Workshops and small warehouses keep their parts on wheeled carts, and people lose hours pushing these between stations. They need a laser-guided driverless carrier that runs a low deck under a parked cart, lifts it off the floor, takes it to the next station and sets it down. It must find its way without marks in the floor, in aisles shared with people on foot. Someone standing beside it must be able to read its state, start it, raise or lower the deck, and stop it at once. One technician changes the battery on site.

The carts already exist: 600 mm long, flat underneath, 145 mm from floor to underside, with 250 mm clear between their wheels. The carrier works indoors on dry concrete at 5 to 40 °C. Site chargers supply 48 V, and pauses between jobs may be used for charging.

This is a middle-priced product: buyers compare prices, but a stopped carrier costs them more.

The maker is a small machinery firm with general metalworking and assembly, and suppliers within reach for castings, plastics, rubber, gears, printed parts, coating and electrical work.

| Target or limit | Value |
|---|---|
| Yearly volume | 120 |
| Payload | 100 kg, centred on the deck |
| Cart wheels clear of the floor | at least 20 mm, within 6 s |
| Travel speed | at least 1 m/s |
| Overall size | at most 1,450 long, 520 wide, 950 mm high |
| Own mass | at most 150 kg |
| Running time | 8 h at a mean of 300 W |
| Door sills and floor joints | up to 8 mm high, crossed with a load |
| Sideways push at its highest point, empty | 80 N without tipping |
| Safety | ISO 3691-4 |

---

**What the cart leaves us**

The cart leaves a slot 250 wide and 145 high. A deck 200 wide keeps 25 mm each side for docking error. With its top at 120 it passes 25 mm below the cart, and a stroke of 50 lifts the cart's wheels 25 mm clear. A length of 700 supports the whole 600 mm cart.

The lift raises 100 kg and about 13 kg of deck, 1.1 kN. The loaded carrier is about 230 kg, so braking at 1.5 m/s² takes 345 N. An 80 N push at 820 mm is a tipping moment of 66 N m.

**One steered wheel in front, fixed rollers behind**

Everything tall goes into a cabinet 400 x 430 in front of the deck. Two driven wheels side by side would remove the steering gear, but the tail wheels would then have to swivel. Two 75 mm castors with 24 mm of trail sweep 246 mm together, too much for a 250 slot. A single one would carry about 820 N against its 75 kg rating.

So one wheel drives and steers, and two fixed 80 x 40 rollers run 820 mm behind it. The price is turning space: at full lock the carrier pivots about the tail axle and its nose sweeps 1.22 m.

**Keeping a tall cabinet on a narrow track**

The drive wheel is on the centreline and the rollers reach only 72.5 mm to each side. Rigid outrigger castors would lift the drive wheel off the floor on a sill. Independently sprung ones would let the cabinet lean.

Both castors, 256 mm apart, therefore sit on one welded swing frame. It rises and falls freely but resists roll, because the castor on the low side takes the whole preload. Two springs of 5.8 N/mm, squeezed 37 mm, give 215 N each. Through levers of 289 and 228 mm that is 545 N at the castors, about 590 N with the frame's weight. Skids 10 mm above the floor catch a harder push.

**A drive unit that swings inside the cabinet**

The 150 x 50 polyurethane wheel is driven by a 400 W servo lying above it. A 10:1 planetary reducer and spur gears of 18, 28 and 36 teeth make 20:1. Without the idler the motor's axis would be 54 mm above the wheel's, inside the tyre. With it the axis is 110 mm up, and the motor clears the tyre by 5 mm.

- Speed: 3,000 rpm / 20 gives 150 rpm, or 1.18 m/s.
- Torque: 1.27 N m x 20 x 0.91 = 23 N m, or 307 N at the tread. Rolling at 2 % and accelerating at 0.5 m/s² need about 160 N.
- Bearings: if the castors hang free in a dip, the loaded wheel carries about 1.5 kN. Overhung, that puts 3.6 kN on the 6305 beside it and 2.1 kN on the 6204 in the cover. The 6305 is rated 11.6 kN static.

The gear case is milled from 6061. A casting would still need every bore machined, and 120 a year do not repay a pattern.

A 200 W servo steers through 15:1 and a 16-to-112-tooth mesh: 0.64 x 105 x 0.85 = 57 N m, taken as 55. Scrubbing at the tread's edge takes at most 0.7 x 1.5 kN x 25 mm = 26 N m. A crossed roller bearing, 80 x 165 x 22, carries the unit under a 10 mm drive plate. Fixed pins stop it at 100 degrees each way.

**Motor cables that steer with the wheel**

The traction leads climb the hollow steering axis, then wind 675 degrees as a flat ribbon between a turning drum and a fixed pan. Steering bends the ribbon a little and does not twist it. Both pieces have odd shapes and little load, so they are printed in PA12.

**Lifting from inside a shallow channel**

The chassis under the deck is a bent 5 mm S235 channel, 168 wide and 86 high, and the lift must lie in it. Four upright screws would need four nuts kept in step. A scissor with 300 mm arms, folded to 40 mm, would need 1.1 kN / tan 7.7° = 8 kN at the start.

Four bell cranks on two shafts do better. Arms of 60 lift and cranks of 40, at right angles to them, are drawn by two tie rods. The ratio therefore stays 1.5 over the stroke and the screw needs only 1.65 kN. One 16 x 5 ball screw moves a crosshead 33 mm. The drive's current limit holds the deck force to 1.8 kN, or 2.7 kN on the screw, within its support bearing's 3.25 kN.

The deck only rests on four cam followers, so the motor cannot pull it down on to a foot. Two headed posts guide it and stop it 1 mm beyond the stroke. The rear bush is slotted, because welded pads do not place two posts exactly.

**Sheet, plate and bar at this volume**

At 120 a year nothing repays moulds or press tools. Plates are laser-cut, sheets bent, and the chassis, castor frame, lift frame and shell welded. The shell is mostly 1.5 mm DC01. Shafts, hubs and gears are turned, and the gears hobbed. Motors, reducers, bearings, castors, tyres, battery and controls are bought.

**Power, and stopping in time**

The 48 V, 50 Ah battery sits above the drive unit, with the electrical plate above that. Contacts under the front sill charge it between jobs.

The scanner navigates and guards the front. From 1.2 m/s the carrier stops in 0.15 s x 1.2 + 1.2² / (2 x 1.5) = 0.66 m. The model's field is still 0.9 m and must grow to 1.25 m. A contact edge follows the nose.

No safety scanner looks behind, so reverse is held to 0.05 m/s. Switching, reaction and braking then take 4 + 7.5 + 0.8 = 12.3 mm of the tail edge's 13.5. The 0.15 s reaction is assumed: if it measures longer, reverse must be slower. Backing the full deck under a cart takes 14 s.

**Building and servicing it**

Tail rollers, castors and linkage go into the coated chassis first, then the lift drive on its own bed and the lift frame. The complete steered unit is lowered through the chassis's top plate. Tray, electrics and battery follow. The shell, wired on the bench, drops over two dowels, is held by four screws and connects by one plug.

Once its plugs and keeper are off, the battery slides out through the rear door on two runners to a stop, and is then lifted over it. The raised deck cover comes off after two screws and the tail sensor's plug.

**Check against the brief**

- Payload, 100 kg: the lift's rated 1.6 kN covers a centred load's 1.1 kN. The strength of levers, deck and channel has to be worked out; proof load to be tested.
- Cart clearance: met, 25 mm against 20, in 49° / 10°/s = about 5 s against 6.
- Speed: met, 1.18 m/s against 1.
- Size: met, 1,313 x 461 x 820 over the contact edges, against 1,450 x 520 x 950.
- Mass: estimated 130 kg, to be weighed.
- Running time: 300 W x 8 h is 2.4 kWh, the pack's whole nominal charge. Missed on one charge with any reserve; met only by charging between jobs. Each tenth kept in reserve takes 0.24 kWh / (48 V x 25 A) = 12 minutes of pauses, which the buyer has yet to confirm.
- Sills of 8 mm: partly missed. The skids clear one by 2 mm. From rest, the loaded tail rollers need about 610 N at a square edge, and the drive tyre grips about 510 N at a friction of 0.6. It must cross forwards, at speed; to be tested. Stopped against one, the controller must back it off 100 mm and take a run, a routine still to be written. At 0.5 m/s² it reaches 0.3 m/s in 0.3² / (2 x 0.5) = 0.09 m. It then holds 10 J, and the climb takes 810 N x 8 mm = 6.5 J.
- Side push: to be tested. At full lock the drive wheel gives no side support. With the low castor turned inwards as well, a flat floor leaves 530 N x 0.104 + 195 N x 0.073 = 69 N m against 66. With the drive wheel on a sill it is only 400 N x 0.104 + 180 N x 0.073 = 55 N m, and the cabinet heels until a skid meets the floor. The skid can then take the drive wheel's 695 N x 0.168 = 117 N m. With the 55, and less about 56 for the lean, that makes 116 N m against 66, so it should not tip.
- ISO 3691-4: to be tested. A loaded stop needs 345 N from a wheel pressed down with about 860 N, a friction of 0.4, so dust matters. The scanner's field must be set from loaded stops on a dusty floor, with about 0.1 m added for the scanner's error and 0.15 m for toes below its beam. Even the 0.66 m stop then asks for 0.91 m, so 0.9 m would leave nothing for dust. At a friction of 0.25 the carrier brakes at 0.25 x 860 / 230 = 0.93 m/s² and needs 0.18 + 0.77 + 0.25 = 1.2 m. The field must therefore be 1.25 m, unless those stops ask for more, and its length means more halts. A shorter field of 0.5 m serves up to 0.5 m/s, where the same sum gives 0.46 m; the model still uses it to 0.6 m/s. Two crushing points need contact edges or guards: the cabinet's back as it closes on a cart, and the deck's skirts, which come down with the cart's weight until its wheels touch.
- Controls: partly missed. The console has a screen, start, raise and lower buttons and a stop, but the stop is 0.49 m up, below ISO 13850's 0.6 m, and must move higher.
- 5 to 40 °C: not shown. The cabinet's heat on a 40 °C day has to be worked out against the drives' and battery's ratings.
- Volume: suited to 120 a year. Price: not costed.

Two more weak spots remain. The lift brake has no hand release, so a dead carrier keeps its cart up. A release alone may not cure that: 1.65 kN on a lead of 5 mm puts only 0.13 N m on the motor, and the reducer's friction may hold the deck up or let it run down. A way to lower it slowly by hand has to be worked out on a trial lift. A pack of 24 kg is also a heavy lift for one technician, so that need is missed. It must be split into two of 25 Ah and about 12 kg, which costs a second set of plugs and protection. Three things have to be worked out. Side by side, each pack's middle would lie 80 mm from the centreline, 17 mm inside its runner's edge, and the pack would tip. The second pack's leads must pass the safety relay to reach the breaker. And a full pack must not discharge unchecked into an emptier one beside it.

The model that follows still has the single battery, the low stop, the short scanner field and the two unguarded crushing points, which hold up its release.

design.py (build123d, millimetres) builds the pieces and their assembly, and ends with product, the parts list, where each made piece names the folder of its shop programs. Its other words: bodies: what moves as one, the first standing still; joins: how the copies of a body hold; joints: a tree, each at 0 in the pose drawn; stops: copies that meet at the end of a range; loops: pins that close a linkage; couples: gears, screws, belts and cables; followers: pushed along until they touch; rolls: how it runs on the floor; springs: their two ends; cables: drawn only; order: each copy with the way it comes from, and how far; show: about six seconds of the product at work; along: threaded on before the wire is fixed; in_place: wound, tied or threaded where it sits; carries: the load of its use; yearly: how many are made in a year; spec: the ratings, loads, sizes and flows of such a product; drives: what moves each axis; tools: tool points with their payload; unit: two parts of one bought reducer or screw. Part 1 of 5:

FILE: design.py
"""Laser-guided lift carrier: an upright control cabinet on one steered drive wheel, and a low deck that jacks up a cart."""
import math
from functools import cache

from build123d import *


# ---- Cabinet. x runs across, y from the cheeks' fronts to the tail, z up from the floor.
WIDTH, DEPTH, HEIGHT = 400, 430, 800
CLEAR = 20  # floor clearance
ROOF = CLEAR + HEIGHT
SKIN, SKIN_R = 1.5, 1.5  # shell sheet and its inner bend radius
INNER, BACK = WIDTH / 2 - SKIN, DEPTH - SKIN
CHEEK_W, CHEEK_R, CHEEK_KNEE, CHEEK_BLEND = 50, 500, 420, 20
CHEEK_FLAT = 3  # straight between the cheek's two rolled arcs
CHEEK_LAP = 10  # the cheek wall runs on behind the console for the weld
RECESS_X, RECESS_Y = WIDTH / 2 - CHEEK_W, 60
FOLD_Z, FOLD_R, CONSOLE_TOP = 415, 3, 280
LEAN = math.atan2(CONSOLE_TOP - RECESS_Y, ROOF - FOLD_Z)
ROOF_FRONT = CONSOLE_TOP + SKIN * math.cos(LEAN)
SHELF_Z, NOSE_R, NOSE_END = 50, 330, -35
SHELF_T, BAND_T = 4, 3  # shelf plate and nose band
NOSE_CENTRE = NOSE_END + math.sqrt(NOSE_R**2 - (WIDTH / 2) ** 2)
EDGE_DEEP, EDGE_ROUND = 50, 12  # front contact edge
EDGE_Z = (CLEAR + SHELF_Z) / 2
EDGE_SCREWS, EDGE_LEAD, EDGE_RAIL = (-32, -16, 0, 16, 32), -8, 8  # degrees round the nose; aluminium rail
SCREEN_W, SCREEN_H, SCREEN_BEZEL, SCREEN_UP = 214, 148, (14, 18), 289  # UP: along the console from its fold
SCREEN_STUDS = [(x, y) for x in (-114, 114) for y in (-60, 60)]
GREEN_BUTTONS, RESET_BUTTON, STOP_BUTTON = [(-72, 156), (0, 156), (72, 156)], (-36, 81), (72, 81)
PANEL_HOLE = 22.3  # IEC 60947-5-1 mounting hole
GUARD_D, GUARD_H, GUARD_T = 68, 36, 2
SCANNER_Y, SCANNER_W, SCANNER_STEP, SCANNER_CAP, SCANNER_H = -16, 100, 59, 101, 112
SCANNER_HOLES = [(x, y) for x in (-35, 35) for y in (-35, 35)]
SCANNER_JACKS = [(x, y) for x in (-35, 35) for y in (-22, 22)]  # set screws that level the scan plane
SCANNER_PLUG_XS, SCANNER_PLUG_Z, SCANNER_PLUG_L = (-28, 0), 68, 47  # M12 plugs, through grommets in the lower front panel
CONSOLE_CLIP_X, CONSOLE_CLIP_ZS, TRUNK_X, TRUNK_CLIP_UPS, TRUNK_D = -14, (140, 305), 137, (120, 390), 13  # clips for the shell's leads; the trunk has 50 cores
COMPUTER_AT, COMPUTER_SIZE, COMPUTER_ROWS = (69, 355), (114, 80, 36), (-28, 28)  # x and z behind the lower front panel
JUNCTION_AT, JUNCTION_SIZE = (20, 30), (120, 40, 26)  # x and up behind the console
EAR_T, EAR_REACH = 2, 9  # flanges of the bought boxes, and from a box to its screws
OPENING_X, OPENING_Z = 165, (328, 804)  # service opening in the rear wall
DOOR_T, DOOR_LAP, HINGE_D, HINGE_ZS, LOCK_AT = 2, 10, 10, (396, 736), (140, 566)  # door
DOOR_SWING, LOCK_GRIP = 200, 4.2  # the grip takes door, wall and four coats of powder
HINGE_X = -OPENING_X - DOOR_LAP - math.sqrt((HINGE_D / 2) ** 2 - (HINGE_D / 2 - DOOR_T) ** 2)
SIDE_UNIT_Y, SIDE_UNIT_ZS = 140, (350, 395, 440, 485, 530)  # in the left wall: rescue socket, brake switch, key switch, buzzer, antenna
SHELL_FEET, SHELL_SCREW_ZS, SHELL_HOLE = [(-120, 38), (120, 38)], (75, 225), 8.5  # two dowels and four M6, with room for two weldments

# ---- Deck
DECK_W, DECK_L, DECK_H, MAT_T = 200, 700, 100, 2
TAIL, DECK_TOP = DEPTH + DECK_L, CLEAR + DECK_H
DECK_GAP, COVER_T = 4, 3  # gap to the cabinet and cover sheet
COVER_R = 2.5  # inner radius of the skirts' bends
TAIL_EDGE_H, TAIL_EDGE_DEEP = 44, 25
TAIL_EDGE_Z = CLEAR + TAIL_EDGE_H / 2
TAIL_EDGE_Y = TAIL + 5  # the edge stands on the chassis and the end skirt rises past it, with room for two weldments and a bend
EDGE_LUG_X, TAIL_EDGE_WALL, TAIL_LEAD_HOLE, TAIL_LEAD_SLOT, TAIL_SENSOR_Z = 68, 2.5, 8, 14, 86
FRAME_T, FRAME_X, FRAME_YS = 6, 92, (440, 1123)  # lift frame
FRAME_Z = DECK_TOP - MAT_T - COVER_T - FRAME_T
HOOK_X, HOOK_Y, HOOK_T, HOOK_TOE, HOOK_STEM = 60, 466, 5, 10, 12  # the cover slides forward under the frame
HOOK_TAB = (2, 10, 2)  # from, to and height of the tab that is plug welded in the cover
LUG_X, LUG_W, LUG_H, LUG_T = 35, 24, 16, 12  # and two screws draw its end skirt to these lugs
DECK_SCREWS = [(s * LUG_X, FRAME_Z - LUG_H / 2) for s in (-1, 1)]
TAIL_EDGE_SCREWS = [(s * EDGE_LUG_X, TAIL_EDGE_Z) for s in (-1, 1)]

# ---- Chassis
PLATE_T, BASE_Z = 8, 30  # plates of the weldment and the underside of the lowest
TUBE, TUBE_WALL, TUBE_R = 25, 3, 3  # square tube
POST_X, FRONT_POST_Y, UPRIGHT_Y, UPRIGHT_TOP, SIDE_RAIL_Z = 183.5, 42.5, 282.5, 800, 140
RIVET_HOLE, RIVET_HEAD = 9, 1.5  # blind rivet nuts M6; the rear wall bears on their heads
CHASSIS_X, CHASSIS_BACK = POST_X + TUBE / 2, BACK - RIVET_HEAD
REAR_POST_Y = CHASSIS_BACK - TUBE / 2
SPINE_T, SPINE_R, SPINE_X, SPINE_YS, SPINE_TOP = 5, 5, 84, (368, 1117), 106  # channel under the deck
SPINE_FLOOR = CLEAR + SPINE_T
TAIL_PLATE_T, TAIL_PLATE_TOP, SWEEP_R, CASTOR_ROOM = 6, 88, 118, 72  # SWEEP_R: room for the steered unit's gear case
SKID_X, SKID_Y, SKID_L, SKID_GAP = 168, 395, 56, 10  # anti-tip skids; SKID_X: inner face
CHARGER_Y, CHARGER_SCREW_X, CHARGER_SEAT, CHARGER_LEAD = 76, 38, 8, (18, 70)
TAIL_AXLE_Y, ROLLER_D, ROLLER_W, ROLLER_RIM = 1072, 80, 40, 64
ROLLER_X = 32.5
STUB_D, STUB_L, ROLLER_BAY, TONGUE_END = 16, 5.5, TAIL_AXLE_Y - ROLLER_D / 2 - 3, 1054  # the floor ends at the bay, but for a tongue between the rollers
AXLE_SHIM_T, AXLE_SHIM_W, AXLE_SHIM_ZS = 1.5, 30, (-8, 30)  # between the tail axle's shoulders and the spine's walls
LOOM_X, LOOM_CLIP_YS = -70, (410, 630, 790, 925)  # signal leads along the spine's floor
TAIL_CLIP, TAIL_CLIP_TURN = (-8, 1036), 125  # the clip on the tongue
BAR_Y, BAR_W, BAR_T, BAR_TOP, TIE_XS = 436, 20, 5, 95.4, (20, 48)  # the lift motor's leads are tied to this bar

# ---- Castors, both on one sprung swing frame
CASTORS, CASTOR_H, CASTOR_D, CASTOR_TRAIL = [(-128, 133), (128, 133)], 100, 75, 24
CASTOR_HOLES = [(x, y) for x in (-30.75, 30.75) for y in (-25.75, 25.75)]  # the castor plate's 61.5 x 51.5
BEAM_T, BEAM_X, BEAM_FRONT, BEAM_NECK, BEAM_BACK = 12, 168, 74, 104, 173  # BEAM_NECK: its front edge behind the scanner's plugs
BEAM_TOP = CASTOR_H + BEAM_T
PIVOT_Y, PIVOT_Z, PIVOT_EYE, PIVOT_FLOAT, PIVOT_SHOULDER = 385, 65, 17, 1.5, 16  # PIVOT_FLOAT: from a lug to its bearing
PIVOT_RING, PIVOT_BALL, PIVOT_SEAT = (19, 6), (16, 9), 18.98  # spherical plain bearing GE10 to ISO 12240-1, pressed into its arm
SWING_ARM_X, SWING_ARM_NOSE, SWING_ARM_TOP, HEEL_YS = 134, 122, 134, (226, 250)  # SWING_ARM_X: middle of an arm
SPRING_X, SPRING_Y, SPRING_D, SPRING_WIRE, SPRING_COILS, SPRING_FREE = 147, 96, 40, 4.5, 16, 192  # 5.8 N/mm
SEAT_FLANGE, SEAT_SPIGOT, SEAT_HOLE, SEAT_GAP = 3, 8, 22, 15  # SEAT_GAP: between the tips of a spring's two seats
SWING_DOWN, SWING_UP = 3, math.degrees(math.asin(SEAT_GAP / (PIVOT_Y - SPRING_Y + SPRING_D / 4)))  # to the heels and to the seats' tips

# ---- Steered drive unit
STEER_Y, STEER_RANGE, STEER_STOP, STEER_SWITCH = 252, 90, 100, 96  # a switch sees the dog 3 degrees before its centre
WHEEL_D, WHEEL_W, WHEEL_RIM, WHEEL_PCD, WHEEL_WEB = 150, 50, 120, 48, (10, 20)
MODULE, BACKLASH, GEAR_W, PINION_W = 2, 0.1, 16, 18  # all spur gears, 20 degrees
WHEEL_TEETH, IDLER_TEETH, PINION_TEETH, TRACTION_RATIO = 36, 28, 18, 10
TURNTABLE_TEETH, STEER_TEETH, STEER_SHIFT, STEER_RATIO = 112, 16, 0.3, 15
AXLE_Z = WHEEL_D / 2
IDLER_UP = MODULE * (WHEEL_TEETH + IDLER_TEETH) / 2
MOTOR_UP = IDLER_UP + MODULE * (IDLER_TEETH + PINION_TEETH) / 2
CASE_X, CASE_WALL, CASE_T, CASE_R, CASE_TOP, CASE_COVER_T = 32, 25, 45, 52, 240, 22  # gear case
SEAL_TRACK, SEAL_BORE = 35, (52, 7)  # DIN 3760 seal on the wheel axle
CASE_POCKETS = [(0, 40), (IDLER_UP, 33), (MOTOR_UP, 33)]  # height above the axle and radius
CASE_COVER_TOP = CASE_TOP - AXLE_Z - 8
COVER_SCREWS = [(s * y, z) for s in (-1, 1) for y, z in ((32.5, -32.5), (45, 30), (45, 88), (45, 140))]
COVER_DOWELS = [(-45, 58), (45, 58)]
CASE_SCREWS, CASE_DOWELS = [(x, y) for x in (42, 62) for y in (-32, 32)], [(52, -14), (52, 14)]  # in the case's top
SLEW_BORE, SLEW_D, SLEW_H, SLEW_PITCH, SLEW_INNER, SLEW_OUTER, SLEW_HOLES = 80, 165, 22, 124, 97, 148, 10  # RU124
TURNTABLE_T, TURNTABLE_SEAT, SLEW_SPACER, DRIVE_PLATE_T, CASE_SCREW_SEAT, SLEW_SINK = 20, 16, 3, 10, 7.5, 5.4
SLEW_Z = CASE_TOP + TURNTABLE_SEAT
BRIDGE_TOP = SLEW_Z + SLEW_H + SLEW_SPACER
PLATE_TOP = BRIDGE_TOP + DRIVE_PLATE_T
PLATE_BOLTS = [(x, y) for x in (-150, 150) for y in (-125, -60, 100)]  # from the steering axis
PLATE_DOWELS, READER_SCREWS = [(-150, 65), (150, -92)], [(-12, 62), (12, 62)]
CHARGE_LANE, CHARGE_CLIP_YS = -131, (-92, 28)  # the charging leads on the drive plate
STEER_PINION_WAY = 73 * 360 / TURNTABLE_TEETH  # the pinion stands off the turntable's 73rd tooth
STEER_CENTRES, DOG_R, DOG_D, DOG_SEAT = MODULE * (TURNTABLE_TEETH + STEER_TEETH) / 2, 98, 10, 9.98  # stop dog
SLEEVE_D, SLEEVE_BORE, SLEEVE_L, HUB_SPIGOT = 40, 32, 72, 60  # cable way up the steering axis
CUP_D, CUP_DROP, CUP_T, CUP_FLANGE, CUP_PCD = 70, 15, 8, 92, 81  # sinks the steering reducer to the turntable's teeth
STEER_SWITCH_L = 35  # short barrels, under the cable pan

# ---- The traction leads' clock spring: a ribbon on edge, between a drum that steers and a pan under the battery tray
MOTOR_LEADS, TRACTION_BUNDLE = (7, 4, 6, 4), 14  # power, brake, encoder, safety track; and all four gathered
RIBBON_T, RIBBON_H, RIBBON_PLAY = max(MOTOR_LEADS), sum(MOTOR_LEADS), 0.5
SPIRAL_BEND, SPIRAL_START, SPIRAL_WRAP, SPIRAL_CLIP_X = 22, 45, 675, 90  # radius out of the drum; where the wrap begins, and its degrees
TRAY_LOOP = 25  # beyond their clip the traction leads run on and then dip so far, to rise straight past the tray's cut edge
DRUM_R, DRUM_BORE, RING_HUB = SPIRAL_BEND * (1 + math.sqrt(2)) - RIBBON_T / 2, 44, (56, 8)  # the drum sits on the angle ring's hub
PAN_R, PAN_SHIFT, PAN_T, PAN_GAP, PAN_LEG, PAN_LEG_PCD = 103, 24, 2.5, 2, 16, 224  # PAN_SHIFT: toward the tail, clear of the steering reducer
PAN_EXIT = PAN_SHIFT + PAN_R - RIBBON_T / 2

# ---- Servo motors of 60 mm frame and their planetary reducers
FRAME_60, MOTOR_PCD, MOTOR_PILOT, MOTOR_FLANGE = 60, 70, 50, 7
STATOR_400, STATOR_200, BRAKE_L, ENCODER_L, SOCKET_UP = 70, 50, 34, 20, 41
ONE_STAGE, TWO_STAGES, REDUCER_PILOT, REDUCER_PCD = 74, 88, 40, 52
WASHER_D, WASHER_T = 20, 4  # draws a pinion against its shaft's shoulder
OUTPUT_D, OUTPUT_L, OUTPUT_SHOULDER = 14, 35, 5  # with a DIN 6885 key 5 x 5

# ---- Lift
STROKE, OVERRUN = 50, 1  # the hard stops lie beyond both ends of the stroke
ARM, CRANK, LEVER_T, LEVER_X = 60, 40, 15, 49  # bell cranks; LEVER_X: inner face
SHAFT_YS, SHAFT_Z, SHAFT_D, SHAFT_END = (520, 960), 82, 20, 78
DROOP = math.degrees(math.asin(STROKE / 2 / ARM))  # the arms' angle with the deck down
ARM_Y, FOLLOWER_Z = ARM * math.cos(math.radians(DROOP)), SHAFT_Z - STROKE / 2
CRANK_Y, CRANK_Z = -CRANK * math.sin(math.radians(DROOP)), SHAFT_Z - CRANK * math.cos(math.radians(DROOP))
FOLLOWER_D, STUD_D, STUD_PLAIN, STUD_L, STUD_NUT = 26, 10, 11, 23, (16, 5)  # KR26 cam follower and its thin nut
SHOE_X, SHOE_L, ROD_T, ROD_NOTCH = 66.5, 44, 8, (30, 16)  # the notch clears a follower's nut until the buffers have stopped the screw
PIN_D, LINK_SHOULDER, LINK_SHIM = 10, 10, (10.1, 16, 0.5)  # ISO 7379 shoulder screws and DIN 988 shims: a rod has 1 of end play, 0.1 with the thickest plate
ROD_GAP = (LINK_SHOULDER - ROD_T) / 2
BLOCK_D, BLOCK_FLANGE, BLOCK_T, BLOCK_PCD, BLOCK_X = 32, 52, 5, 42, 66.2  # bush blocks; BLOCK_X: inner end
POST_YS, POST_PAD, POST_HEAD = (470, 1003), (120, 40), (30, 6)  # guide posts
GUIDE_D, GUIDE_PLAY, GUIDE_SLOT = 20, 0.3, 23  # a post may lean 1.3 degrees in its short bush, and the rear one stand 1.5 off along the deck
GUIDE_SEAT, GUIDE_LIP, GUIDE_SLEEVE, GUIDE_BORE = (28, 12), (24, 2), 40, 36  # the sleeve: the bush's seat, the lip above it, outside and inside
BED_X, BED_YS, BRACKET_T, BRACKET_SCREW_X = 34, (720, 944), 12, 27
BED_TOP = SPINE_FLOOR + PLATE_T
SLEEVE_Z = BED_TOP + OVERRUN
BED_SCREWS = [(x, y) for x in (-22, 22) for y in (762, 850, 902)]
SUPPORT_CENTRE, SUPPORT_SHOULDER, SUPPORT_HOLE_X = 25, 32.5, 23  # BK12 and BF12 support units
SCREW_Z, SCREW_Y, SCREW_THREAD, SCREW_LEAD, LIFT_RATIO = BED_TOP + SUPPORT_CENTRE, 819, 100, 5, 10  # ball screw 16 x 5
SUPPORT_SCREWS = [(s * SUPPORT_HOLE_X, SCREW_Y + y) for s in (-1, 1) for y in (-19, -6, SCREW_THREAD + 10)]
FIXED_L, COUPLING_L, COUPLING_HUB = 25, 35, 11  # the BK12 block; 13 between the jaw coupling's hubs
THRUST_DOWELS = [(s * 22, SCREW_Y - FIXED_L - 3) for s in (-1, 1)]  # the BK12 block bears on both; the first pins the bed to the spine, and the second has room there
NUT_D, NUT_SEAT, NUT_PCD, NUT_FLANGE = 28, 28.02, 38, 10  # DIN 69051 ball nut
CROSSHEAD_Y, CROSSHEAD_W, CROSSHEAD_L, CROSSHEAD_H, PAD_SCREW_X = 836, 70, 40, 39, 27
BUFFER_X, BUFFER_SIZE = 18.5, (12, 15, 6)  # rubber on the BK12 block, 1 from the lowered ball nut
TRUNNION_D, TRUNNION_SEAT, TRUNNION_L, TRUNNION_IN, TRUNNION_Y = 12, 11.97, 35, 15, CROSSHEAD_Y + CROSSHEAD_L / 2
ROD_SPAN, ROD_EYE, ROD_FORK = SHAFT_YS[1] - SHAFT_YS[0], 12, (TRUNNION_Y - SHAFT_YS[0] - CRANK_Y, SCREW_Z - CRANK_Z)
FORK_W, FORK_UP, FORK_DOWN = TRUNNION_D + 0.2, 12, 8  # the tie rod's fork, about the trunnion
PAD_T, PAD_SUNK = 5, 0.6  # acetal slipper that keeps the crosshead from turning, and its screws' heads
PAD_Z = SCREW_Z - CROSSHEAD_H / 2 - PAD_T
SWITCH_SIGHT, SWITCH_SLOT = 5, (13, 5)  # a lift switch sees the trunnion so far before its centre, and is set in slots
LIFT_SWITCH_YS, LIFT_SWITCH_HOLES = (TRUNNION_Y - SWITCH_SIGHT, TRUNNION_Y - 2 * CRANK_Y + SWITCH_SIGHT), (SCREW_Z + 8, SCREW_Z + 22)

# ---- Battery and electrics
BATTERY_W, BATTERY_YS, BATTERY_H = 320, (186, 406), 215
TRAY_Z, TRAY_T, TRAY_X, TRAY_LIP, TRAY_FLANGE, RUNNER_T = 355, 3, 168, 30, 22, 5  # the battery slides out through the door
CUSHION_T, CUSHION_SQUEEZE, BATTERY_PLAY, BATTERY_LIFT = 5, 1.5, 1.5, 5  # BATTERY_LIFT: room above the pack, to lift it over its stops
RUNNER_W, RUNNER_HEAD, RUNNER_NOSE = 30, (54, 408, 424), (1, 25)  # the head's width, front and end; the nose's land and angle
CLEAT_H, BATTERY_DRAW = 3, 110  # two cleats under the pack meet the runners' heads when it is drawn so far
POWER_PLUG_X, DATA_PLUG_X, CHARGE_PLUG_X = -140, 108, -65  # on the pack's back
KEEPER_T, KEEPER_SCREWS = 4, [(-20, -12), (20, -12)]  # x, and z from the tray
TRAY_POSTS = [(x, y) for x in (-112, 112) for y in (-40, 105)]  # from the steering axis
BATTERY_Z = TRAY_Z + TRAY_T + RUNNER_T
STRAP_YS, STRAP_T, STRAP_FEET, STRAP_FOOT_W, STRAP_SCREW_X, STRAP_END = (230, 408), 2, (316, 386), 24, 178, 188
STRAP_LIP, STRAP_FLARE = 15, 22  # the lips' length and angle
STRAP_SCREWS = [(s * STRAP_SCREW_X, y) for y in STRAP_FEET for s in (-1, 1)]
PANEL_Y, PANEL_T, PANEL_ZS, PANEL_SCREW_ZS = UPRIGHT_Y + TUBE / 2, 2, (592, 806), (615, 780)  # electrical plate
PANEL_FACE = PANEL_Y + PANEL_T
DRIVE_XS, DRIVE_Z, DRIVE_SIZE, DRIVE_HOLES = (58, 102, 146), 680, (40, 90, 100), 102  # traction, steering, lift
DRIVE_SCREWS = [(x, DRIVE_Z + s * DRIVE_HOLES / 2) for x in DRIVE_XS for s in (-1, 1)]
RAIL_AT, RAIL_L, RELAY_AT, SHORT_RAIL_L = (-98, 754), 140, (5, 662), 60  # EN 60715 rails 35 x 7.5
RAIL_SCREWS = [(x + s * (length / 2 - 15), z) for (x, z), length in ((RAIL_AT, RAIL_L), (RELAY_AT, SHORT_RAIL_L)) for s in (-1, 1)]
BREAKER, CONTACTOR, PRECHARGE, BUSBAR = (-143, 36), (-107, 36), (-80, 18), (-53, 36)  # x and width on the rail
DEVICE_H, DEVICE_DEEP, DEVICE_NOSE, RELAY_SIZE, CLAMP_SIZE = 85, 75, 25, (45, 99, 114), (6, 50, 35)  # DIN 43880 cases, safety relay, end clamps
END_CLAMPS = [(BREAKER[0] - (BREAKER[1] + CLAMP_SIZE[0]) / 2, RAIL_AT[1]), (BUSBAR[0] + (BUSBAR[1] + CLAMP_SIZE[0]) / 2, RAIL_AT[1]),
              *[(RELAY_AT[0] + s * (RELAY_SIZE[0] + CLAMP_SIZE[0]) / 2, RELAY_AT[1]) for s in (-1, 1)]]
CONVERTER_AT, CONVERTER_SIZE, SOCKET_AT, SOCKET_SIZE, PLUG_H = (88, 766), (100, 50, 28), (3, 758), (48, 34, 36), 28  # the shell's socket stands upright
MODULE_SCREWS = [(CONVERTER_AT[0] + s * (CONVERTER_SIZE[0] / 2 + EAR_REACH), CONVERTER_AT[1]) for s in (-1, 1)] + [(SOCKET_AT[0], SOCKET_AT[1] + s * (SOCKET_SIZE[0] / 2 + EAR_REACH)) for s in (-1, 1)]
PANEL_NUTS = DRIVE_SCREWS + RAIL_SCREWS + MODULE_SCREWS
BOARD_AT, BOARD_SIZE, BOARD_T, STANDOFF_L = (-98, 648), (140, 100), 1.6, 10  # controller board
BOARD_HOLES = [(x, y) for x in (-65, 65) for y in (-45, 45)] + [(0, -33), (0, 33)]
BOARD_PLUGS = {"left limit": (50, -42), "right limit": (30, -42), "lift down": (10, -42), "lift up": (-10, -42), "tail sensor": (-30, -42), "can": (-50, -42),
               "computer": (50, 42), "start": (30, 42), "raise": (10, 42), "lower": (-10, 42), "buzzer": (-30, 42), "relay": (-50, 42), "supply": (-61, 18), "key": (61, 24)}

# ---- Fits and fasteners
PRESS, SNUG, PLAY = 0.09, 0.01, 0.04  # on diameter: tyres and the cable sleeve, bearing and bush seats, slip fits
RUN, END_FLOAT = 0.08, 0.2  # bushes that bent or welded steel holds in line; shafts between case and cover
EASE, HEAD_SUNK = 0.5, 0.3  # lead-in chamfer; countersunk heads below their face
CLEARANCE = {3: 3.4, 4: 4.5, 5: 5.5, 6: 6.6, 8: 9}
TAPPED = {4: 11, 5: 16, 6: 18, 8: 22}  # depth of blind holes
DOWEL_TIGHT, DOWEL_SLIP, DOWEL_HOLE = 5.98, 6.02, 10  # seats of the dowels of 6
COUNTERBORE = {5: 9.5, 6: 11}
WASHERS = {4: (4.3, 9, 0.8), 6: (6.4, 12, 1.6), 8: (8.4, 23, 4)}  # ISO 7089; for M8 the thick DIN 6340, which bridges the tail axle's slot
CLINCH = {4: (5.4, 7.9, 2), 5: (6.4, 8.7, 2), 6: (8.7, 11, 4)}  # self-clinching nuts: hole, body and height
STUD_FLANGE, STUD_HOLE = 1, 7  # weld studs M5 to ISO 13918
CLIP_WALL, CLIP_LEGS, CLIP_REACH = 2.3, 1.8, 8  # lined P-clips; CLIP_REACH: from the bundle to the screw
PITCH = {3: 0.5, 4: 0.7, 5: 0.8, 6: 1, 8: 1.25, 10: 1.5}
BEARINGS = {"6001": (12, 28, 8), "6204": (20, 47, 14), "6305": (25, 62, 17), "6805": (25, 37, 7)}
KEY_W, KEY_L, WHEEL_KEY_L, KEY_DEEP, HUB_KEYWAY, PINION_KEYWAY = 6, 14, 18, 3.5, 12.8, (5, 9.3)  # DIN 6885 on shafts of 20 and 14
CIRCLIP_GROOVE = (19, 1.3)  # DIN 471 on a shaft of 20

# ---- Turned pieces: (diameter, length) of each step from z = 0, outside and inside
SHELL_FOOT = [(25, SHELF_Z - SHELF_T - BASE_Z - PLATE_T)], []  # drops over a dowel in the sill
FOOT_LEAD_IN = 2
TRAY_POST = [(15, TRAY_Z - PLATE_TOP)], []
WHEEL_HUB = [(WHEEL_RIM + PRESS, WHEEL_W), (126, 3)], [(104, WHEEL_W / 2 + WHEEL_WEB[0]), (30, WHEEL_WEB[1] - WHEEL_WEB[0]), (104, WHEEL_W / 2 + 3 - WHEEL_WEB[1])]  # knurled seat and shoulder
WHEEL_AXLE = [(30 - PLAY, 8), (70, 10), (SEAL_TRACK, 10), (25 + SNUG, 16.5), (20 + SNUG, 38.5)], []  # spigot, flange, seal track, two journals
WHEEL_AXLE_X = WHEEL_WEB[1] - WHEEL_AXLE[0][0][1]
WHEEL_AXLE_KEY = CASE_X + (CASE_WALL + CASE_T) / 2 - WHEEL_AXLE_X
WHEEL_AXLE_CLIP = CASE_X + CASE_T + BEARINGS["6204"][2] - WHEEL_AXLE_X
WHEEL_GEAR = [(34, 2), (MODULE * (WHEEL_TEETH + 2), GEAR_W), (27, 2)], [(20, GEAR_W + 4)]
IDLER = [(12 + SNUG, 8), (16, 2), (MODULE * (IDLER_TEETH + 2), GEAR_W), (16, 2), (12 + SNUG, 8)], []
TRACTION_PINION = [(27, 21), (MODULE * (PINION_TEETH + 2), PINION_W), (28, 1), (25 + SNUG, 7)], [(OUTPUT_D, 29 + PINION_W)]  # its journal runs in the cover
STEER_PINION = [(27, 12.5), (MODULE * (STEER_TEETH + 2 + 2 * STEER_SHIFT), PINION_W)], [(OUTPUT_D, 12.5 + PINION_W)]
REDUCER_CUP = [(CUP_D - PLAY, CUP_DROP + CUP_T), (CUP_FLANGE, CUP_T)], [(REDUCER_PILOT, CUP_T), (FRAME_60 + 2, CUP_DROP + CUP_T)]
TURNTABLE = [(MODULE * (TURNTABLE_TEETH + 2 - 2 * STEER_SHIFT), TURNTABLE_T)], [(SLEEVE_D, TURNTABLE_SEAT - 2), (134, 2), (SLEW_D + 0.03, TURNTABLE_T - TURNTABLE_SEAT)]
BEARING_HUB = [(SLEW_BORE - 0.02, 6), (112, SLEW_SPACER), (HUB_SPIGOT - PLAY, 6)], [(50, 12 + SLEW_SPACER)]
CABLE_SLEEVE = [(SLEEVE_D + PRESS, TURNTABLE_SEAT - 2), (44, 4), (SLEEVE_D - 0.02, SLEEVE_L - TURNTABLE_SEAT - 2)], [(SLEEVE_BORE, SLEEVE_L)]
TAIL_SHOULDER = SPINE_X - SPINE_T - AXLE_SHIM_T
TAIL_AXLE_END, TAIL_JOURNAL = TAIL_SHOULDER + STUB_L, (20 - PLAY, TAIL_SHOULDER - ROLLER_X)
TAIL_AXLE = [(STUB_D, STUB_L), TAIL_JOURNAL, (25, 2 * ROLLER_X), TAIL_JOURNAL, (STUB_D, STUB_L)], []
TAIL_AXLE_CLIPS = [TAIL_AXLE_END - ROLLER_X - ROLLER_W - 0.1 - CIRCLIP_GROOVE[1], TAIL_AXLE_END + ROLLER_X + ROLLER_W + 0.1]
ROLLER_HUB = [(ROLLER_RIM + PRESS, ROLLER_W)], [(47 - SNUG, 14), (41, ROLLER_W - 28), (47 - SNUG, 14)]  # knurled for the tyre
LEVER_SHAFT = [(SHAFT_D - RUN, SHAFT_END - LEVER_X), (24, 2 * LEVER_X), (SHAFT_D - RUN, SHAFT_END - LEVER_X)], []
LEVER_KEYS = [SHAFT_END + s * (LEVER_X + LEVER_T / 2) for s in (-1, 1)]
BUSH_BLOCK = [(BLOCK_D, SPINE_X - BLOCK_X), (BLOCK_FLANGE, BLOCK_T)], [(23, SPINE_X - BLOCK_X + BLOCK_T)]
GUIDE_L, GUIDE_STEP = FRAME_Z + FRAME_T - SLEEVE_Z, GUIDE_SEAT[1] + GUIDE_LIP[1]
GUIDE_POST = [(GUIDE_D - GUIDE_PLAY, GUIDE_STEP + STROKE + 2 * OVERRUN), POST_HEAD], []  # its head stops the sleeve's lip
GUIDE_TUBE = [(GUIDE_SLEEVE, GUIDE_L)], [GUIDE_SEAT, GUIDE_LIP, (GUIDE_BORE, GUIDE_L - GUIDE_STEP)]
GUIDE_BUSH = [(GUIDE_SEAT[0] + 0.04, GUIDE_SEAT[1])], [(GUIDE_D, GUIDE_SEAT[1])]  # pressed in up to the lip
SPRING_ROOM = BRIDGE_TOP - PLATE_T - BEAM_TOP
SPRING_FITTED = SPRING_ROOM - 2 * SEAT_FLANGE
SPRING_SEAT = [(SPRING_D, SEAT_FLANGE), (SPRING_D - 2 * SPRING_WIRE - 1, SEAT_SPIGOT), (SPRING_D / 2, (SPRING_FITTED - SEAT_GAP) / 2 - SEAT_SPIGOT)], []

X, Y, Z = Vector(1, 0, 0), Vector(0, 1, 0), Vector(0, 0, 1)
SIDES = (-1, 1)
CUT = Mode.SUBTRACT
LOW, HIGH = (Align.CENTER, Align.CENTER, Align.MIN), (Align.CENTER, Align.CENTER, Align.MAX)


# ---- Drawing aids
def at(x, y, z, axis=Z, ref=None):
    """A place whose own z runs along axis; lying down, its own y points up."""
    return Location(Plane((x, y, z), x_dir=ref or (X if abs(axis.Z) > 0.99 else Z.cross(axis)), z_dir=axis))


def polar(radius, degrees):
    return radius * math.cos(math.radians(degrees)), radius * math.sin(math.radians(degrees))


def ring_of(pcd, count, first=0):
    return [polar(pcd / 2, first + k * 360 / count) for k in range(count)]


def block(xs, ys, zs, mode=Mode.ADD):
    """A box between two values on each axis."""
    with Locations((sum(xs) / 2, sum(ys) / 2, sum(zs) / 2)):
        Box(abs(xs[1] - xs[0]), abs(ys[1] - ys[0]), abs(zs[1] - zs[0]), mode=mode)


def disc(d, z0, z1, points=((0, 0),), mode=Mode.ADD):
    """Cylinders along z at the given points."""
    with Locations(*[(x, y, (z0 + z1) / 2) for x, y in points]):
        Cylinder(d / 2, abs(z1 - z0), mode=mode)


def holes(d, depth, places):
    """Holes that run in from each place, against its own z."""
    with Locations(*places):
        Cylinder(d / 2, depth, align=HIGH, mode=CUT)


def lead_in(d, places):
    """Chamfers at the mouths of bores."""
    with Locations(*places):
        Cone(d / 2, d / 2 + EASE, EASE, align=HIGH, mode=CUT)


def countersunk(d, depth, places, sunk=0.0):
    """Clearance holes with the seat of an ISO 10642 head, which lies sunk below the face."""
    mouth = 1.12 * d + sunk
    holes(CLEARANCE[d], depth, places)
    with Locations(*places):
        Cone(CLEARANCE[d] / 2, mouth, mouth - CLEARANCE[d] / 2, align=HIGH, mode=CUT)


def outline(*corners):
    """A face through corners (x, y) or (x, y, radius)."""
    points, marks = [Vector(*c[:2]) for c in corners], []
    for k, corner in enumerate(corners):
        here, radius = points[k], corner[2] if len(corner) > 2 else 0
        a, b = (points[k - 1] - here).normalized(), (points[(k + 1) % len(points)] - here).normalized()
        half = math.acos(max(-1, a.dot(b))) / 2
        reach = radius / math.tan(half)
        marks.append((here + a * reach, here + (a + b).normalized() * radius * (1 / math.sin(half) - 1), here + b * reach) if radius else (here, here))
    edges = [Edge.make_three_point_arc(*m) for m in marks if len(m) == 3]
    edges += [Edge.make_line(marks[k - 1][-1], m[0]) for k, m in enumerate(marks) if (marks[k - 1][-1] - m[0]).length > 1e-6]
    face = Face(Wire(edges))
    return face if face.normal_at().Z > 0 else -face


def mirrored(*corners):
    """The corners of a right half, followed by those of the left."""
    return [*corners, *[(-c[0], *c[1:]) for c in reversed(corners)]]


def bent(t, *corners):
    """The section of a sheet whose one face runs through corners (x, y, radius of that face); the metal lies to its right."""
    points, other = [Vector(*c[:2]) for c in corners], []
    ways = [(b - a).normalized() for a, b in zip(points, points[1:])]
    for k, corner in enumerate(corners):
        a, b = ways[max(k - 1, 0)], ways[min(k, len(ways) - 1)]
        spot = points[k] + (a + b).cross(Z) * (t / (1 + a.dot(b)))
        other.append((spot.X, spot.Y, corner[2] + math.copysign(t, a.cross(b).Z)) if len(corner) > 2 else (spot.X, spot.Y))
    return outline(*corners, *reversed(other))


def belt_round(*circles):
    """The face inside a belt laid anticlockwise round circles (x, y, radius)."""
    runs = []
    for (x0, y0, r0), (x1, y1, r1) in zip(circles, circles[1:] + circles[:1]):
        runs.append(math.degrees(math.atan2(y1 - y0, x1 - x0) - math.acos((r0 - r1) / math.hypot(x1 - x0, y1 - y0))))
    on = lambda c, a: Vector(*c[:2]) + Vector(*polar(c[2], a))
    edges = []
    for k, circle in enumerate(circles):
        start, end = runs[k - 1], runs[k]
        edges += [Edge.make_three_point_arc(on(circle, start), on(circle, start + (end - start) % 360 / 2), on(circle, end)),
                  Edge.make_line(on(circle, end), on(circles[(k + 1) % len(circles)], end))]
    return Face(Wire(edges))


def contour(steps, inside=False):
    """(radius, z) along turned steps, with a chamfer on every outer corner."""
    points, z, way = [], 0, -1 if inside else 1
    for k, (d, length) in enumerate(steps):
        first, last = (not 0 <= j < len(steps) or way * (d - steps[j][0]) > 0 for j in (k - 1, k + 1))
        points += [(d / 2 - way * EASE, z), (d / 2, z + EASE)] if first else [(d / 2, z)]
        z += length
        points += [(d / 2, z - EASE), (d / 2 - way * EASE, z)] if last else [(d / 2, z)]
    return points


def turned(outside, inside):
    """The half section of a turned piece, to revolve about z."""
    bore = contour(inside, True) if inside else [(0, 0), (0, sum(length for _, length in outside))]
    return Plane.XZ * outline(*contour(outside), *reversed(bore))


def gear_outline(teeth, shift=0):
    """Involute teeth, a little longer than the blank that they are cut in; a tooth stands on +x."""
    pitch, angle = MODULE * teeth / 2, math.radians(20)
    base, root, tip = pitch * math.cos(angle), pitch - MODULE * (1.25 - shift), pitch + MODULE * (1 + shift) + 0.1
    involute = lambda a: math.tan(a) - a
    thick = MODULE * (math.pi / 2 + 2 * shift * math.tan(angle)) - BACKLASH
    half = lambda r: math.degrees(thick / 2 / pitch + involute(angle) - involute(math.acos(min(1, base / r))))
    foot, edges = max(base, root), []
    for k in range(teeth):
        spot = lambda r, side, tooth=k: Vector(*polar(r, tooth * 360 / teeth + side * half(r)))
        edges += [Edge.make_three_point_arc(*[spot(r, s) for r in (foot, 0.55 * foot + 0.45 * tip, tip)]) for s in SIDES]
        edges += [Edge.make_line(spot(root, s), spot(foot, s)) for s in SIDES if foot > root]
        edges += [Edge.make_line(spot(tip, -1), spot(tip, 1)), Edge.make_line(spot(root, 1), spot(root, -1, k + 1))]
    return Face(Wire(edges))


def keyway(z, length=KEY_L):
    """The seat of a round-ended key in a shaft of 20, on +x."""
    with BuildSketch(Plane.YZ.offset(SHAFT_D / 2 - KEY_DEEP)) as seat:
        with Locations((0, z)):
            SlotOverall(length, KEY_W, rotation=90)
    return seat.sketch


def groove(z):
    """The section of a circlip's groove that begins at z."""
    return Plane.XZ * outline(*[(CIRCLIP_GROOVE[0] / 2 + r, z + h) for r, h in ((0, 0), (2, 0), (2, CIRCLIP_GROOVE[1]), (0, CIRCLIP_GROOVE[1]))])


def clip_screw(bundle):
    """From a P-clip's bundle to its screw."""
    return bundle / 2 + CLIP_REACH


def on_console(x, up, out=0):
    """A place on the console's face, its z toward the operator."""
    normal = Vector(0, -math.cos(LEAN), math.sin(LEAN))
    return at(*(Vector(x, RECESS_Y + up * math.sin(LEAN), FOLD_Z + up * math.cos(LEAN)) + normal * out), normal)


def on_nose(degrees, radius, z=0):
    """A place round the nose arc, its z toward the arc's centre."""
    x, y = polar(radius, degrees - 90)
    return at(x, NOSE_CENTRE + y, z, Vector(-x, -y, 0).normalized())


def cheek_corners():
    """The cheek's front from the side: upright, a wide arc, and a blend into the roof."""
    span = math.hypot(CHEEK_R - CHEEK_BLEND, CHEEK_FLAT)
    sweep = math.asin((ROOF - CHEEK_KNEE - CHEEK_BLEND) / span) - math.atan2(CHEEK_FLAT, CHEEK_R - CHEEK_BLEND)
    knee = CHEEK_KNEE + CHEEK_R * math.tan(sweep / 2)
    return [(0, knee, CHEEK_R), ((ROOF - knee) * math.tan(sweep), ROOF, CHEEK_BLEND)]


STEER_PINION_AT = polar(STEER_CENTRES, STEER_PINION_WAY)
STOP_PINS = [polar(DOG_R, 90 + s * (STEER_STOP + 2 * math.degrees(math.asin(DOG_D / 2 / DOG_R)))) for s in SIDES]
STEER_SWITCHES = [polar(DOG_R, 90 - s * STEER_SWITCH) for s in SIDES]
REDUCER_HOLES, MOTOR_HOLES, NUT_HOLES = ring_of(REDUCER_PCD, 4, 45), ring_of(MOTOR_PCD, 4, 45), ring_of(NUT_PCD, 4, 45)
BLOCK_HOLES, WHEEL_HOLES, CUP_HOLES = ring_of(BLOCK_PCD, 3, 30), ring_of(WHEEL_PCD, 5), ring_of(CUP_PCD, 4)
SLEW_INNER_HOLES, SLEW_OUTER_HOLES = ring_of(SLEW_INNER, SLEW_HOLES), ring_of(SLEW_OUTER, SLEW_HOLES)
SPINE_CLIPS = [Pos(LOOM_X, y, SPINE_FLOOR) for y in LOOM_CLIP_YS] + [Pos(*TAIL_CLIP, SPINE_FLOOR) * Rot(0, 0, TAIL_CLIP_TURN)]
CHARGE_CLIPS = [Pos(CHARGE_LANE, STEER_Y + y, PLATE_TOP) * Rot(0, 0, 180) for y in CHARGE_CLIP_YS]
PAN_LEGS = [(x, PAN_SHIFT + y) for x, y in ring_of(PAN_LEG_PCD, 3, 30)]
PAN_FLOOR, RING_Z = TRAY_Z - PAN_GAP - RIBBON_H, PLATE_TOP + 0.5
RING_TOP = RING_Z + 10 + RING_HUB[1]
SPIRAL_CLIP = at(SPIRAL_CLIP_X, STEER_Y + PAN_EXIT, TRAY_Z, -Z, Y)
SPIRAL_SCREW = (SPIRAL_CLIP_X, STEER_Y + PAN_EXIT + clip_screw(TRACTION_BUNDLE))


# ---- Shell: one weldment, TIG welded and ground flush
def make_side_wall():
    with BuildPart() as wall:
        extrude(outline((NOSE_END, CLEAR), (NOSE_END, SHELF_Z), (0, SHELF_Z), *cheek_corners(), (DEPTH, ROOF, SKIN + SKIN_R), (DEPTH, CLEAR)), SKIN)
    return wall.part


def make_left_wall():
    """The side wall that carries the service switches"""
    with BuildPart() as wall:
        add(make_side_wall())
        with BuildSketch():
            with Locations(*[(SIDE_UNIT_Y, z) for z in SIDE_UNIT_ZS]):
                Circle(PANEL_HOLE / 2)
            with Locations(*[(SIDE_UNIT_Y, z + 11) for z in SIDE_UNIT_ZS[1:3]]):
                Rectangle(3.2, 3.9)  # IEC 60947-5-1 notch: a turned switch cannot twist
        extrude(amount=SKIN, mode=CUT)
    return wall.part


def make_cheek_wall():
    with BuildPart() as wall:
        extrude(outline((0, SHELF_Z), *cheek_corners(), (ROOF_FRONT, ROOF), (ROOF_FRONT, ROOF - CHEEK_LAP / math.tan(LEAN)),
                        (RECESS_Y + CHEEK_LAP, FOLD_Z), (RECESS_Y + CHEEK_LAP, CHEEK_KNEE - 100), (RECESS_Y + SKIN, CHEEK_KNEE - 120), (RECESS_Y + SKIN, SHELF_Z)), SKIN)
    return wall.part


def make_cheek_strip():
    with BuildPart() as strip:
        extrude(bent(SKIN, (0, SHELF_Z), *cheek_corners(), (ROOF_FRONT, ROOF)), CHEEK_W - 2 * SKIN)
    return strip.part


def make_roof():
    """Roof and rear wall in one sheet."""
    with BuildPart() as roof:
        extrude(Plane.YZ * bent(SKIN, (ROOF_FRONT, ROOF), (DEPTH, ROOF, SKIN + SKIN_R), (DEPTH, CLEAR)), INNER, both=True)
        with BuildSketch(Plane.XZ.offset(-DEPTH)):
            with Locations((0, sum(OPENING_Z) / 2)):
                RectangleRounded(2 * OPENING_X, OPENING_Z[1] - OPENING_Z[0], 8)  # service opening
            with Locations((0, CLEAR)):
                RectangleRounded(2 * SPINE_X + 4, 2 * (SPINE_TOP + 2 - CLEAR), 3)  # the spine passes here
            with Locations(*[(s * POST_X, z) for s in SIDES for z in SHELL_SCREW_ZS]):
                Circle(SHELL_HOLE / 2)
        extrude(amount=SKIN, mode=CUT)
    return roof.part


def make_console():
    """Lower front panel and sloped console in one sheet."""
    with BuildPart() as console:
        extrude(Plane.YZ * bent(SKIN, (RECESS_Y, SHELF_Z), (RECESS_Y, FOLD_Z, FOLD_R), (CONSOLE_TOP, ROOF)), RECESS_X, both=True)
        with BuildSketch(Plane(on_console(0, 0))):
            with Locations((0, SCREEN_UP)):
                RectangleRounded(SCREEN_W + 0.6, SCREEN_H + 0.6, 1)
            with Locations(*GREEN_BUTTONS, RESET_BUTTON, STOP_BUTTON):
                Circle(PANEL_HOLE / 2)
        extrude(amount=-SKIN, mode=CUT)
        holes(20, SKIN, [at(x, RECESS_Y, SCANNER_PLUG_Z, -Y) for x in SCANNER_PLUG_XS])  # behind the scanner
    return console.part


def make_shelf():
    with BuildPart() as shelf:
        with BuildSketch():
            add(outline(*mirrored((INNER, -NOSE_R), (INNER, FRONT_POST_Y - 17), (RECESS_X + 6, FRONT_POST_Y - 17, 3), (RECESS_X + 6, RECESS_Y + SKIN))))
            with Locations((0, NOSE_CENTRE)):
                Circle(NOSE_R, mode=Mode.INTERSECT)
        extrude(amount=SHELF_T)
        disc(CLEARANCE[5], 0, SHELF_T, [(x, SCANNER_Y + y) for x, y in SCANNER_HOLES], CUT)
        disc(4, 0, SHELF_T, [(x, SCANNER_Y + y) for x, y in SCANNER_JACKS], CUT)  # M4
    return shelf.part


def make_nose_band():
    """Carries the front contact edge under the shelf"""
    half, high = math.asin(INNER / NOSE_R), SHELF_Z - SHELF_T - CLEAR
    end = NOSE_CENTRE - NOSE_R * math.cos(half)
    with BuildPart() as band:
        extrude(bent(BAND_T, (INNER, end), (0, NOSE_CENTRE - NOSE_R / math.cos(half), NOSE_R), (-INNER, end)), high)
        holes(CLEARANCE[5], 2 * BAND_T, [on_nose(a, NOSE_R - BAND_T - 1, EDGE_Z - CLEAR) for a in EDGE_SCREWS])
        holes(10, 2 * BAND_T, [on_nose(EDGE_LEAD, NOSE_R - BAND_T - 1, EDGE_Z - CLEAR)])
    return band.part


def make_shell_foot():
    with BuildPart() as foot:
        revolve(turned(*SHELL_FOOT), Axis.Z)
        Hole(CLEARANCE[6] / 2)
        with Locations(at(0, 0, 0, -Z)):
            Cone(CLEARANCE[6] / 2, CLEARANCE[6] / 2 + FOOT_LEAD_IN, FOOT_LEAD_IN, align=HIGH, mode=CUT)
    return foot.part


def make_door():
    """Rear service door with vent slots"""
    middle = sum(OPENING_Z) / 2
    with BuildPart() as door:
        with BuildSketch():
            with Locations((0, middle)):
                RectangleRounded(2 * (OPENING_X + DOOR_LAP), OPENING_Z[1] - OPENING_Z[0] + 2 * DOOR_LAP, 6)
            with Locations((0, middle - 160), (0, middle + 160)):
                with GridLocations(80, 14, 3, 3):
                    SlotOverall(64, 4, mode=CUT)
            with Locations(LOCK_AT):
                add(lock_section(0.3), mode=CUT)
        extrude(amount=DOOR_T)
    return door.part


def lock_section(play=0):
    """The cam lock's barrel: 19 across, 16 over its flats."""
    with BuildSketch() as barrel:
        Circle((19 + play) / 2)
        Rectangle(20, 16 + play, mode=Mode.INTERSECT)
    return barrel.sketch

# ---- Chassis: one MIG weldment
def make_spine():
    """The channel that carries the lift and the tail rollers."""
    outer = SPINE_R + SPINE_T
    with BuildPart() as spine:
        extrude(Plane.XZ.offset(-SPINE_YS[1]) * bent(SPINE_T, (SPINE_X, SPINE_TOP), (SPINE_X, CLEAR, outer), (-SPINE_X, CLEAR, outer), (-SPINE_X, SPINE_TOP)), SPINE_YS[1] - SPINE_YS[0])
        with BuildSketch(Plane.YZ):
            with Locations(*[(y, SHAFT_Z) for y in SHAFT_YS]):
                Circle(BLOCK_D / 2 + 0.1)
                with Locations(*BLOCK_HOLES):
                    Circle(5 / 2)  # M5
            with Locations((TAIL_AXLE_Y, CLEAR)):
                SlotOverall(ROLLER_D + STUB_D - 2 * CLEAR, STUB_D + 0.2, rotation=90)  # the tail axle drops out downward
        extrude(amount=SPINE_X, both=True, mode=CUT)
        with BuildSketch(Plane.YZ):
            with Locations(*[(y, z) for y in LIFT_SWITCH_YS for z in LIFT_SWITCH_HOLES]):
                SlotOverall(*SWITCH_SLOT)
        extrude(amount=-SPINE_X, mode=CUT)
        bay = outline(*mirrored((ROLLER_X - 4, TONGUE_END, 4), (ROLLER_X - 4, ROLLER_BAY, 3), (SPINE_X, ROLLER_BAY), (SPINE_X, SPINE_YS[1])))
        extrude(Pos(0, 0, CLEAR) * bay, outer, mode=CUT)  # through floor and bends
        holes(5, SPINE_T, [clip * Pos(clip_screw(8), 0) for clip in SPINE_CLIPS])  # M5
        disc(DOWEL_SLIP, CLEAR, SPINE_FLOOR, THRUST_DOWELS[:1], CUT)
        with BuildSketch(Plane.XY.offset(CLEAR)):
            with Locations(*BED_SCREWS, *THRUST_DOWELS[1:]):
                Circle(CLEARANCE[6] / 2)
            with Locations(*[(0, y) for y in POST_YS]):
                Circle(CLEARANCE[8] / 2)
        extrude(amount=SPINE_T, mode=CUT)
    return spine.part


def make_tail_plate():
    """Shuts the spine and carries the tail edge. Its ears cover the end skirt's notches when the deck is up."""
    ear = EDGE_LUG_X - LUG_W / 2 - 4
    with BuildPart() as plate:
        with BuildSketch():
            add(outline(*mirrored((SPINE_X, CLEAR, SPINE_R + SPINE_T), (SPINE_X, SPINE_TOP, 2), (ear, SPINE_TOP, 2), (ear, TAIL_PLATE_TOP, 3))))
            with Locations((0, TAIL_PLATE_TOP)):
                RectangleRounded(32, 2 * (TAIL_PLATE_TOP - TAIL_SENSOR_Z + 18), 6, mode=CUT)  # the tail sensor rises out of it
            with Locations((0, TAIL_EDGE_Z), *TAIL_EDGE_SCREWS):
                Circle(TAIL_LEAD_HOLE / 2, mode=CUT)  # for the grommet of the edge's lead, and behind its lugs
        extrude(amount=TAIL_PLATE_T)
    return plate.part


def make_skid():
    """Meets the floor when the cabinet heels 4 degrees; both ends are ramped for sills."""
    half, ramp = SKID_L / 2, BASE_Z - SKID_GAP
    with BuildPart() as skid:
        extrude(outline(*mirrored((half - ramp, SKID_GAP, 10), (half, BASE_Z))), PLATE_T)
    return skid.part


def make_post_pad():
    """Spreads a guide post's pull over the spine's floor. It stays as welded: the guide bushes take the post's lean."""
    with BuildPart() as pad:
        with BuildSketch():
            RectangleRounded(*POST_PAD, 4)
            Circle(CLEARANCE[8] / 2, mode=CUT)
        extrude(amount=PLATE_T)
    return pad.part


def make_cross_bar():
    with BuildPart() as bar:
        with BuildSketch():
            Rectangle(2 * (SPINE_X - SPINE_T), BAR_W)
            with Locations(*[(x, 0) for x in TIE_XS]):
                Circle(6 / 2, mode=CUT)
        extrude(amount=BAR_T)
    return bar.part


def make_floor_plate():
    """Joins the spine to a rear post; the left one is the same, turned over."""
    with BuildPart() as plate:
        with BuildSketch():
            add(outline((SPINE_X, STEER_Y + 60), (SPINE_X + 40, STEER_Y - 36), (CHASSIS_X, STEER_Y - 36, 5), (CHASSIS_X, CHASSIS_BACK), (SPINE_X, CHASSIS_BACK)))
            with Locations((0, STEER_Y)):
                Circle(SWEEP_R + 4, mode=CUT)
        extrude(amount=PLATE_T)
    return plate.part


def make_front_sill():
    front, back = FRONT_POST_Y - 20, CASTORS[0][1] - CASTOR_ROOM
    with BuildPart() as sill:
        extrude(outline(*mirrored((CHASSIS_X, front, 3), (CHASSIS_X, back, 3), (52, back, 8), (52, CHARGER_Y + 34, 8))), PLATE_T)
        disc(DOWEL_TIGHT, 0, PLATE_T, SHELL_FEET, CUT)
        lead_in(DOWEL_TIGHT, [at(x, y, PLATE_T) for x, y in SHELL_FEET])
        disc(5, 0, PLATE_T, [(s * CHARGER_SCREW_X, CHARGER_Y) for s in SIDES], CUT)  # M5
        disc(14, 0, PLATE_T, [CHARGER_LEAD], CUT)
    return sill.part


def make_pivot_lug():
    """Stands on a floor plate and carries one side of the castors' frame. The origin is the pivot."""
    with BuildPart() as lug:
        extrude(outline(*mirrored((24, BASE_Z + PLATE_T - PIVOT_Z), (12, 14, 10))), LUG_T)
        Hole(8 / 2)  # M8
    return lug.part


def make_gusset():
    """Takes the spine's bending moment up to the bridge, behind the traction motor's swing."""
    low, high, neck = BASE_Z + PLATE_T, BRIDGE_TOP - PLATE_T, CHASSIS_BACK - 21
    with BuildPart() as gusset:
        extrude(outline((SPINE_YS[0] + 6, low), (CHASSIS_BACK, low), (CHASSIS_BACK, high), (neck, high), (neck, SPINE_TOP + 35, 30), (SPINE_YS[0] + 6, SPINE_TOP - 10, 10)), PLATE_T)
    return gusset.part


def make_bridge():
    """The drive unit is lowered through it; cables pass in the notches at its sides and front."""
    front, ear = RECESS_Y + 14, FRONT_POST_Y - TUBE / 2
    with BuildPart() as bridge:
        with BuildSketch():
            add(outline(*mirrored((45, 90, 5), (45, front, 3), (RECESS_X + 10, front, 5), (RECESS_X + 10, ear, 3), (CHASSIS_X, ear), (CHASSIS_X, 325, 3), (166, 325, 5),
                                  (166, 394, 5), (CHASSIS_X, 394, 3), (CHASSIS_X, CHASSIS_BACK))))
            with Locations((0, STEER_Y - 11)):
                RectangleRounded(256, 266, 20, mode=CUT)
            with Locations((-130, STEER_Y)):
                RectangleRounded(78, 72, 5, mode=CUT)  # the traction motor's end passes here
        extrude(amount=PLATE_T)
        disc(8, 0, PLATE_T, [(x, STEER_Y + y) for x, y in PLATE_BOLTS], CUT)  # M8
        disc(DOWEL_TIGHT, 0, PLATE_T, [(x, STEER_Y + y) for x, y in PLATE_DOWELS], CUT)
        lead_in(DOWEL_TIGHT, [at(x, STEER_Y + y, PLATE_T) for x, y in PLATE_DOWELS])
        countersunk(6, PLATE_T, [at(s * SPRING_X, SPRING_Y, PLATE_T) for s in SIDES], HEAD_SUNK)
    return bridge.part


def square_tube(length, hole=4, heights=()):
    """A length of tube with holes in its +y wall: for rivet nuts, or one to vent it in welding."""
    with BuildPart() as tube:
        with BuildSketch():
            RectangleRounded(TUBE, TUBE, TUBE_R)
            Rectangle(TUBE - 2 * TUBE_WALL, TUBE - 2 * TUBE_WALL, mode=CUT)
        extrude(amount=length)
        holes(hole, TUBE_WALL, [at(0, TUBE / 2, z, Y) for z in heights or [length / 2]])
    return tube.part


def make_front_post():
    return square_tube(BRIDGE_TOP - BASE_Z - 2 * PLATE_T)


def make_rear_post():
    return square_tube(BRIDGE_TOP - BASE_Z - 2 * PLATE_T, RIVET_HOLE, [z - BASE_Z - PLATE_T for z in SHELL_SCREW_ZS])


def make_side_rail():
    return square_tube(REAR_POST_Y - FRONT_POST_Y - TUBE)


def make_upright():
    return square_tube(UPRIGHT_TOP - BRIDGE_TOP)


# ---- The castors' swing frame: one MIG weldment
def make_castor_beam():
    """Makes both castors rise and fall together, so that they give on a sill but not when the cabinet leans."""
    with BuildPart() as beam:
        with BuildSketch():
            add(outline(*mirrored((45, BEAM_NECK, 20), (90, BEAM_FRONT, 20), (BEAM_X, BEAM_FRONT, 12), (BEAM_X, BEAM_BACK, 5))))
            with Locations((0, STEER_Y)):
                Circle(SWEEP_R, mode=CUT)
        extrude(amount=BEAM_T)
        disc(8, 0, BEAM_T, [(x + u, y + v) for x, y in CASTORS for u, v in CASTOR_HOLES], CUT)  # M8
        countersunk(6, BEAM_T, [at(s * SPRING_X, SPRING_Y, 0, -Z) for s in SIDES], HEAD_SUNK)
    return beam.part


def make_castor_arm():
    """Welded on the beam. Its heel lies flat on a floor plate when the castors hang free."""
    pivot = Vector(PIVOT_Y, PIVOT_Z)
    heel = [tuple(pivot + (Vector(y, BASE_Z + PLATE_T) - pivot).rotate(Axis.Z, -SWING_DOWN))[:2] for y in HEEL_YS]
    with BuildPart() as arm:
        extrude(outline((SWING_ARM_NOSE, BEAM_TOP), (BEAM_BACK, BEAM_TOP), (BEAM_BACK, CASTOR_H - 10), *heel,
                        *[(PIVOT_Y + PIVOT_EYE, PIVOT_Z + s * PIVOT_EYE, 14) for s in SIDES], (HEEL_YS[1] + 10, CASTOR_H - 10, 60),
                        (BEAM_BACK + 15, SWING_ARM_TOP, 30), (SWING_ARM_NOSE, SWING_ARM_TOP, 12)), PLATE_T)
        disc(PIVOT_SEAT, 0, PLATE_T, [(PIVOT_Y, PIVOT_Z)], CUT)
        lead_in(PIVOT_SEAT, [at(PIVOT_Y, PIVOT_Z, PLATE_T)])
    return arm.part


def make_spring_seat():
    """Its peg guides the spring, and meets the other seat's peg at the top of the castors' travel."""
    with BuildPart() as seat:
        revolve(turned(*SPRING_SEAT), Axis.Z)
        holes(6, SEAT_HOLE, [at(0, 0, 0, -Z)])  # M6
    return seat.part


def make_castor_spring():
    with BuildPart() as spring:
        disc(SPRING_D, 0, SPRING_FITTED)
        Hole(SPRING_D / 2 - SPRING_WIRE)
    return spring.part


# ---- Tail rollers
def make_tail_axle():
    with BuildPart() as axle:
        revolve(turned(*TAIL_AXLE), Axis.Z)
        revolve([groove(z) for z in TAIL_AXLE_CLIPS], Axis.Z, mode=CUT)
        holes(8, TAPPED[8], [at(0, 0, 0, -Z), at(0, 0, 2 * TAIL_AXLE_END)])  # M8
    return axle.part


def make_axle_shim():
    """Pushed down over a stub once the axle is in. It is picked from sheets of 1 to 2 to fill the gap that the spine leaves."""
    (low, high), half, slot = AXLE_SHIM_ZS, AXLE_SHIM_W / 2, STUB_D / 2 + 0.1
    with BuildPart() as shim:
        extrude(outline(*mirrored((slot, slot, slot), (slot, low, 1), (half, low, 2), (half, high, 4))), AXLE_SHIM_T)
    return shim.part


def make_roller_hub():
    with BuildPart() as hub:
        revolve(turned(*ROLLER_HUB), Axis.Z)
    return hub.part


# ---- Steered drive unit
def dowel_slot(dowels):
    """The second dowel of a pair only clocks its piece."""
    (x0, y0), (x1, y1) = dowels
    with BuildSketch() as slot:
        with Locations((x1, y1)):
            SlotCenterToCenter(2, DOWEL_SLIP, rotation=math.degrees(math.atan2(y1 - y0, x1 - x0)))
    return slot.sketch
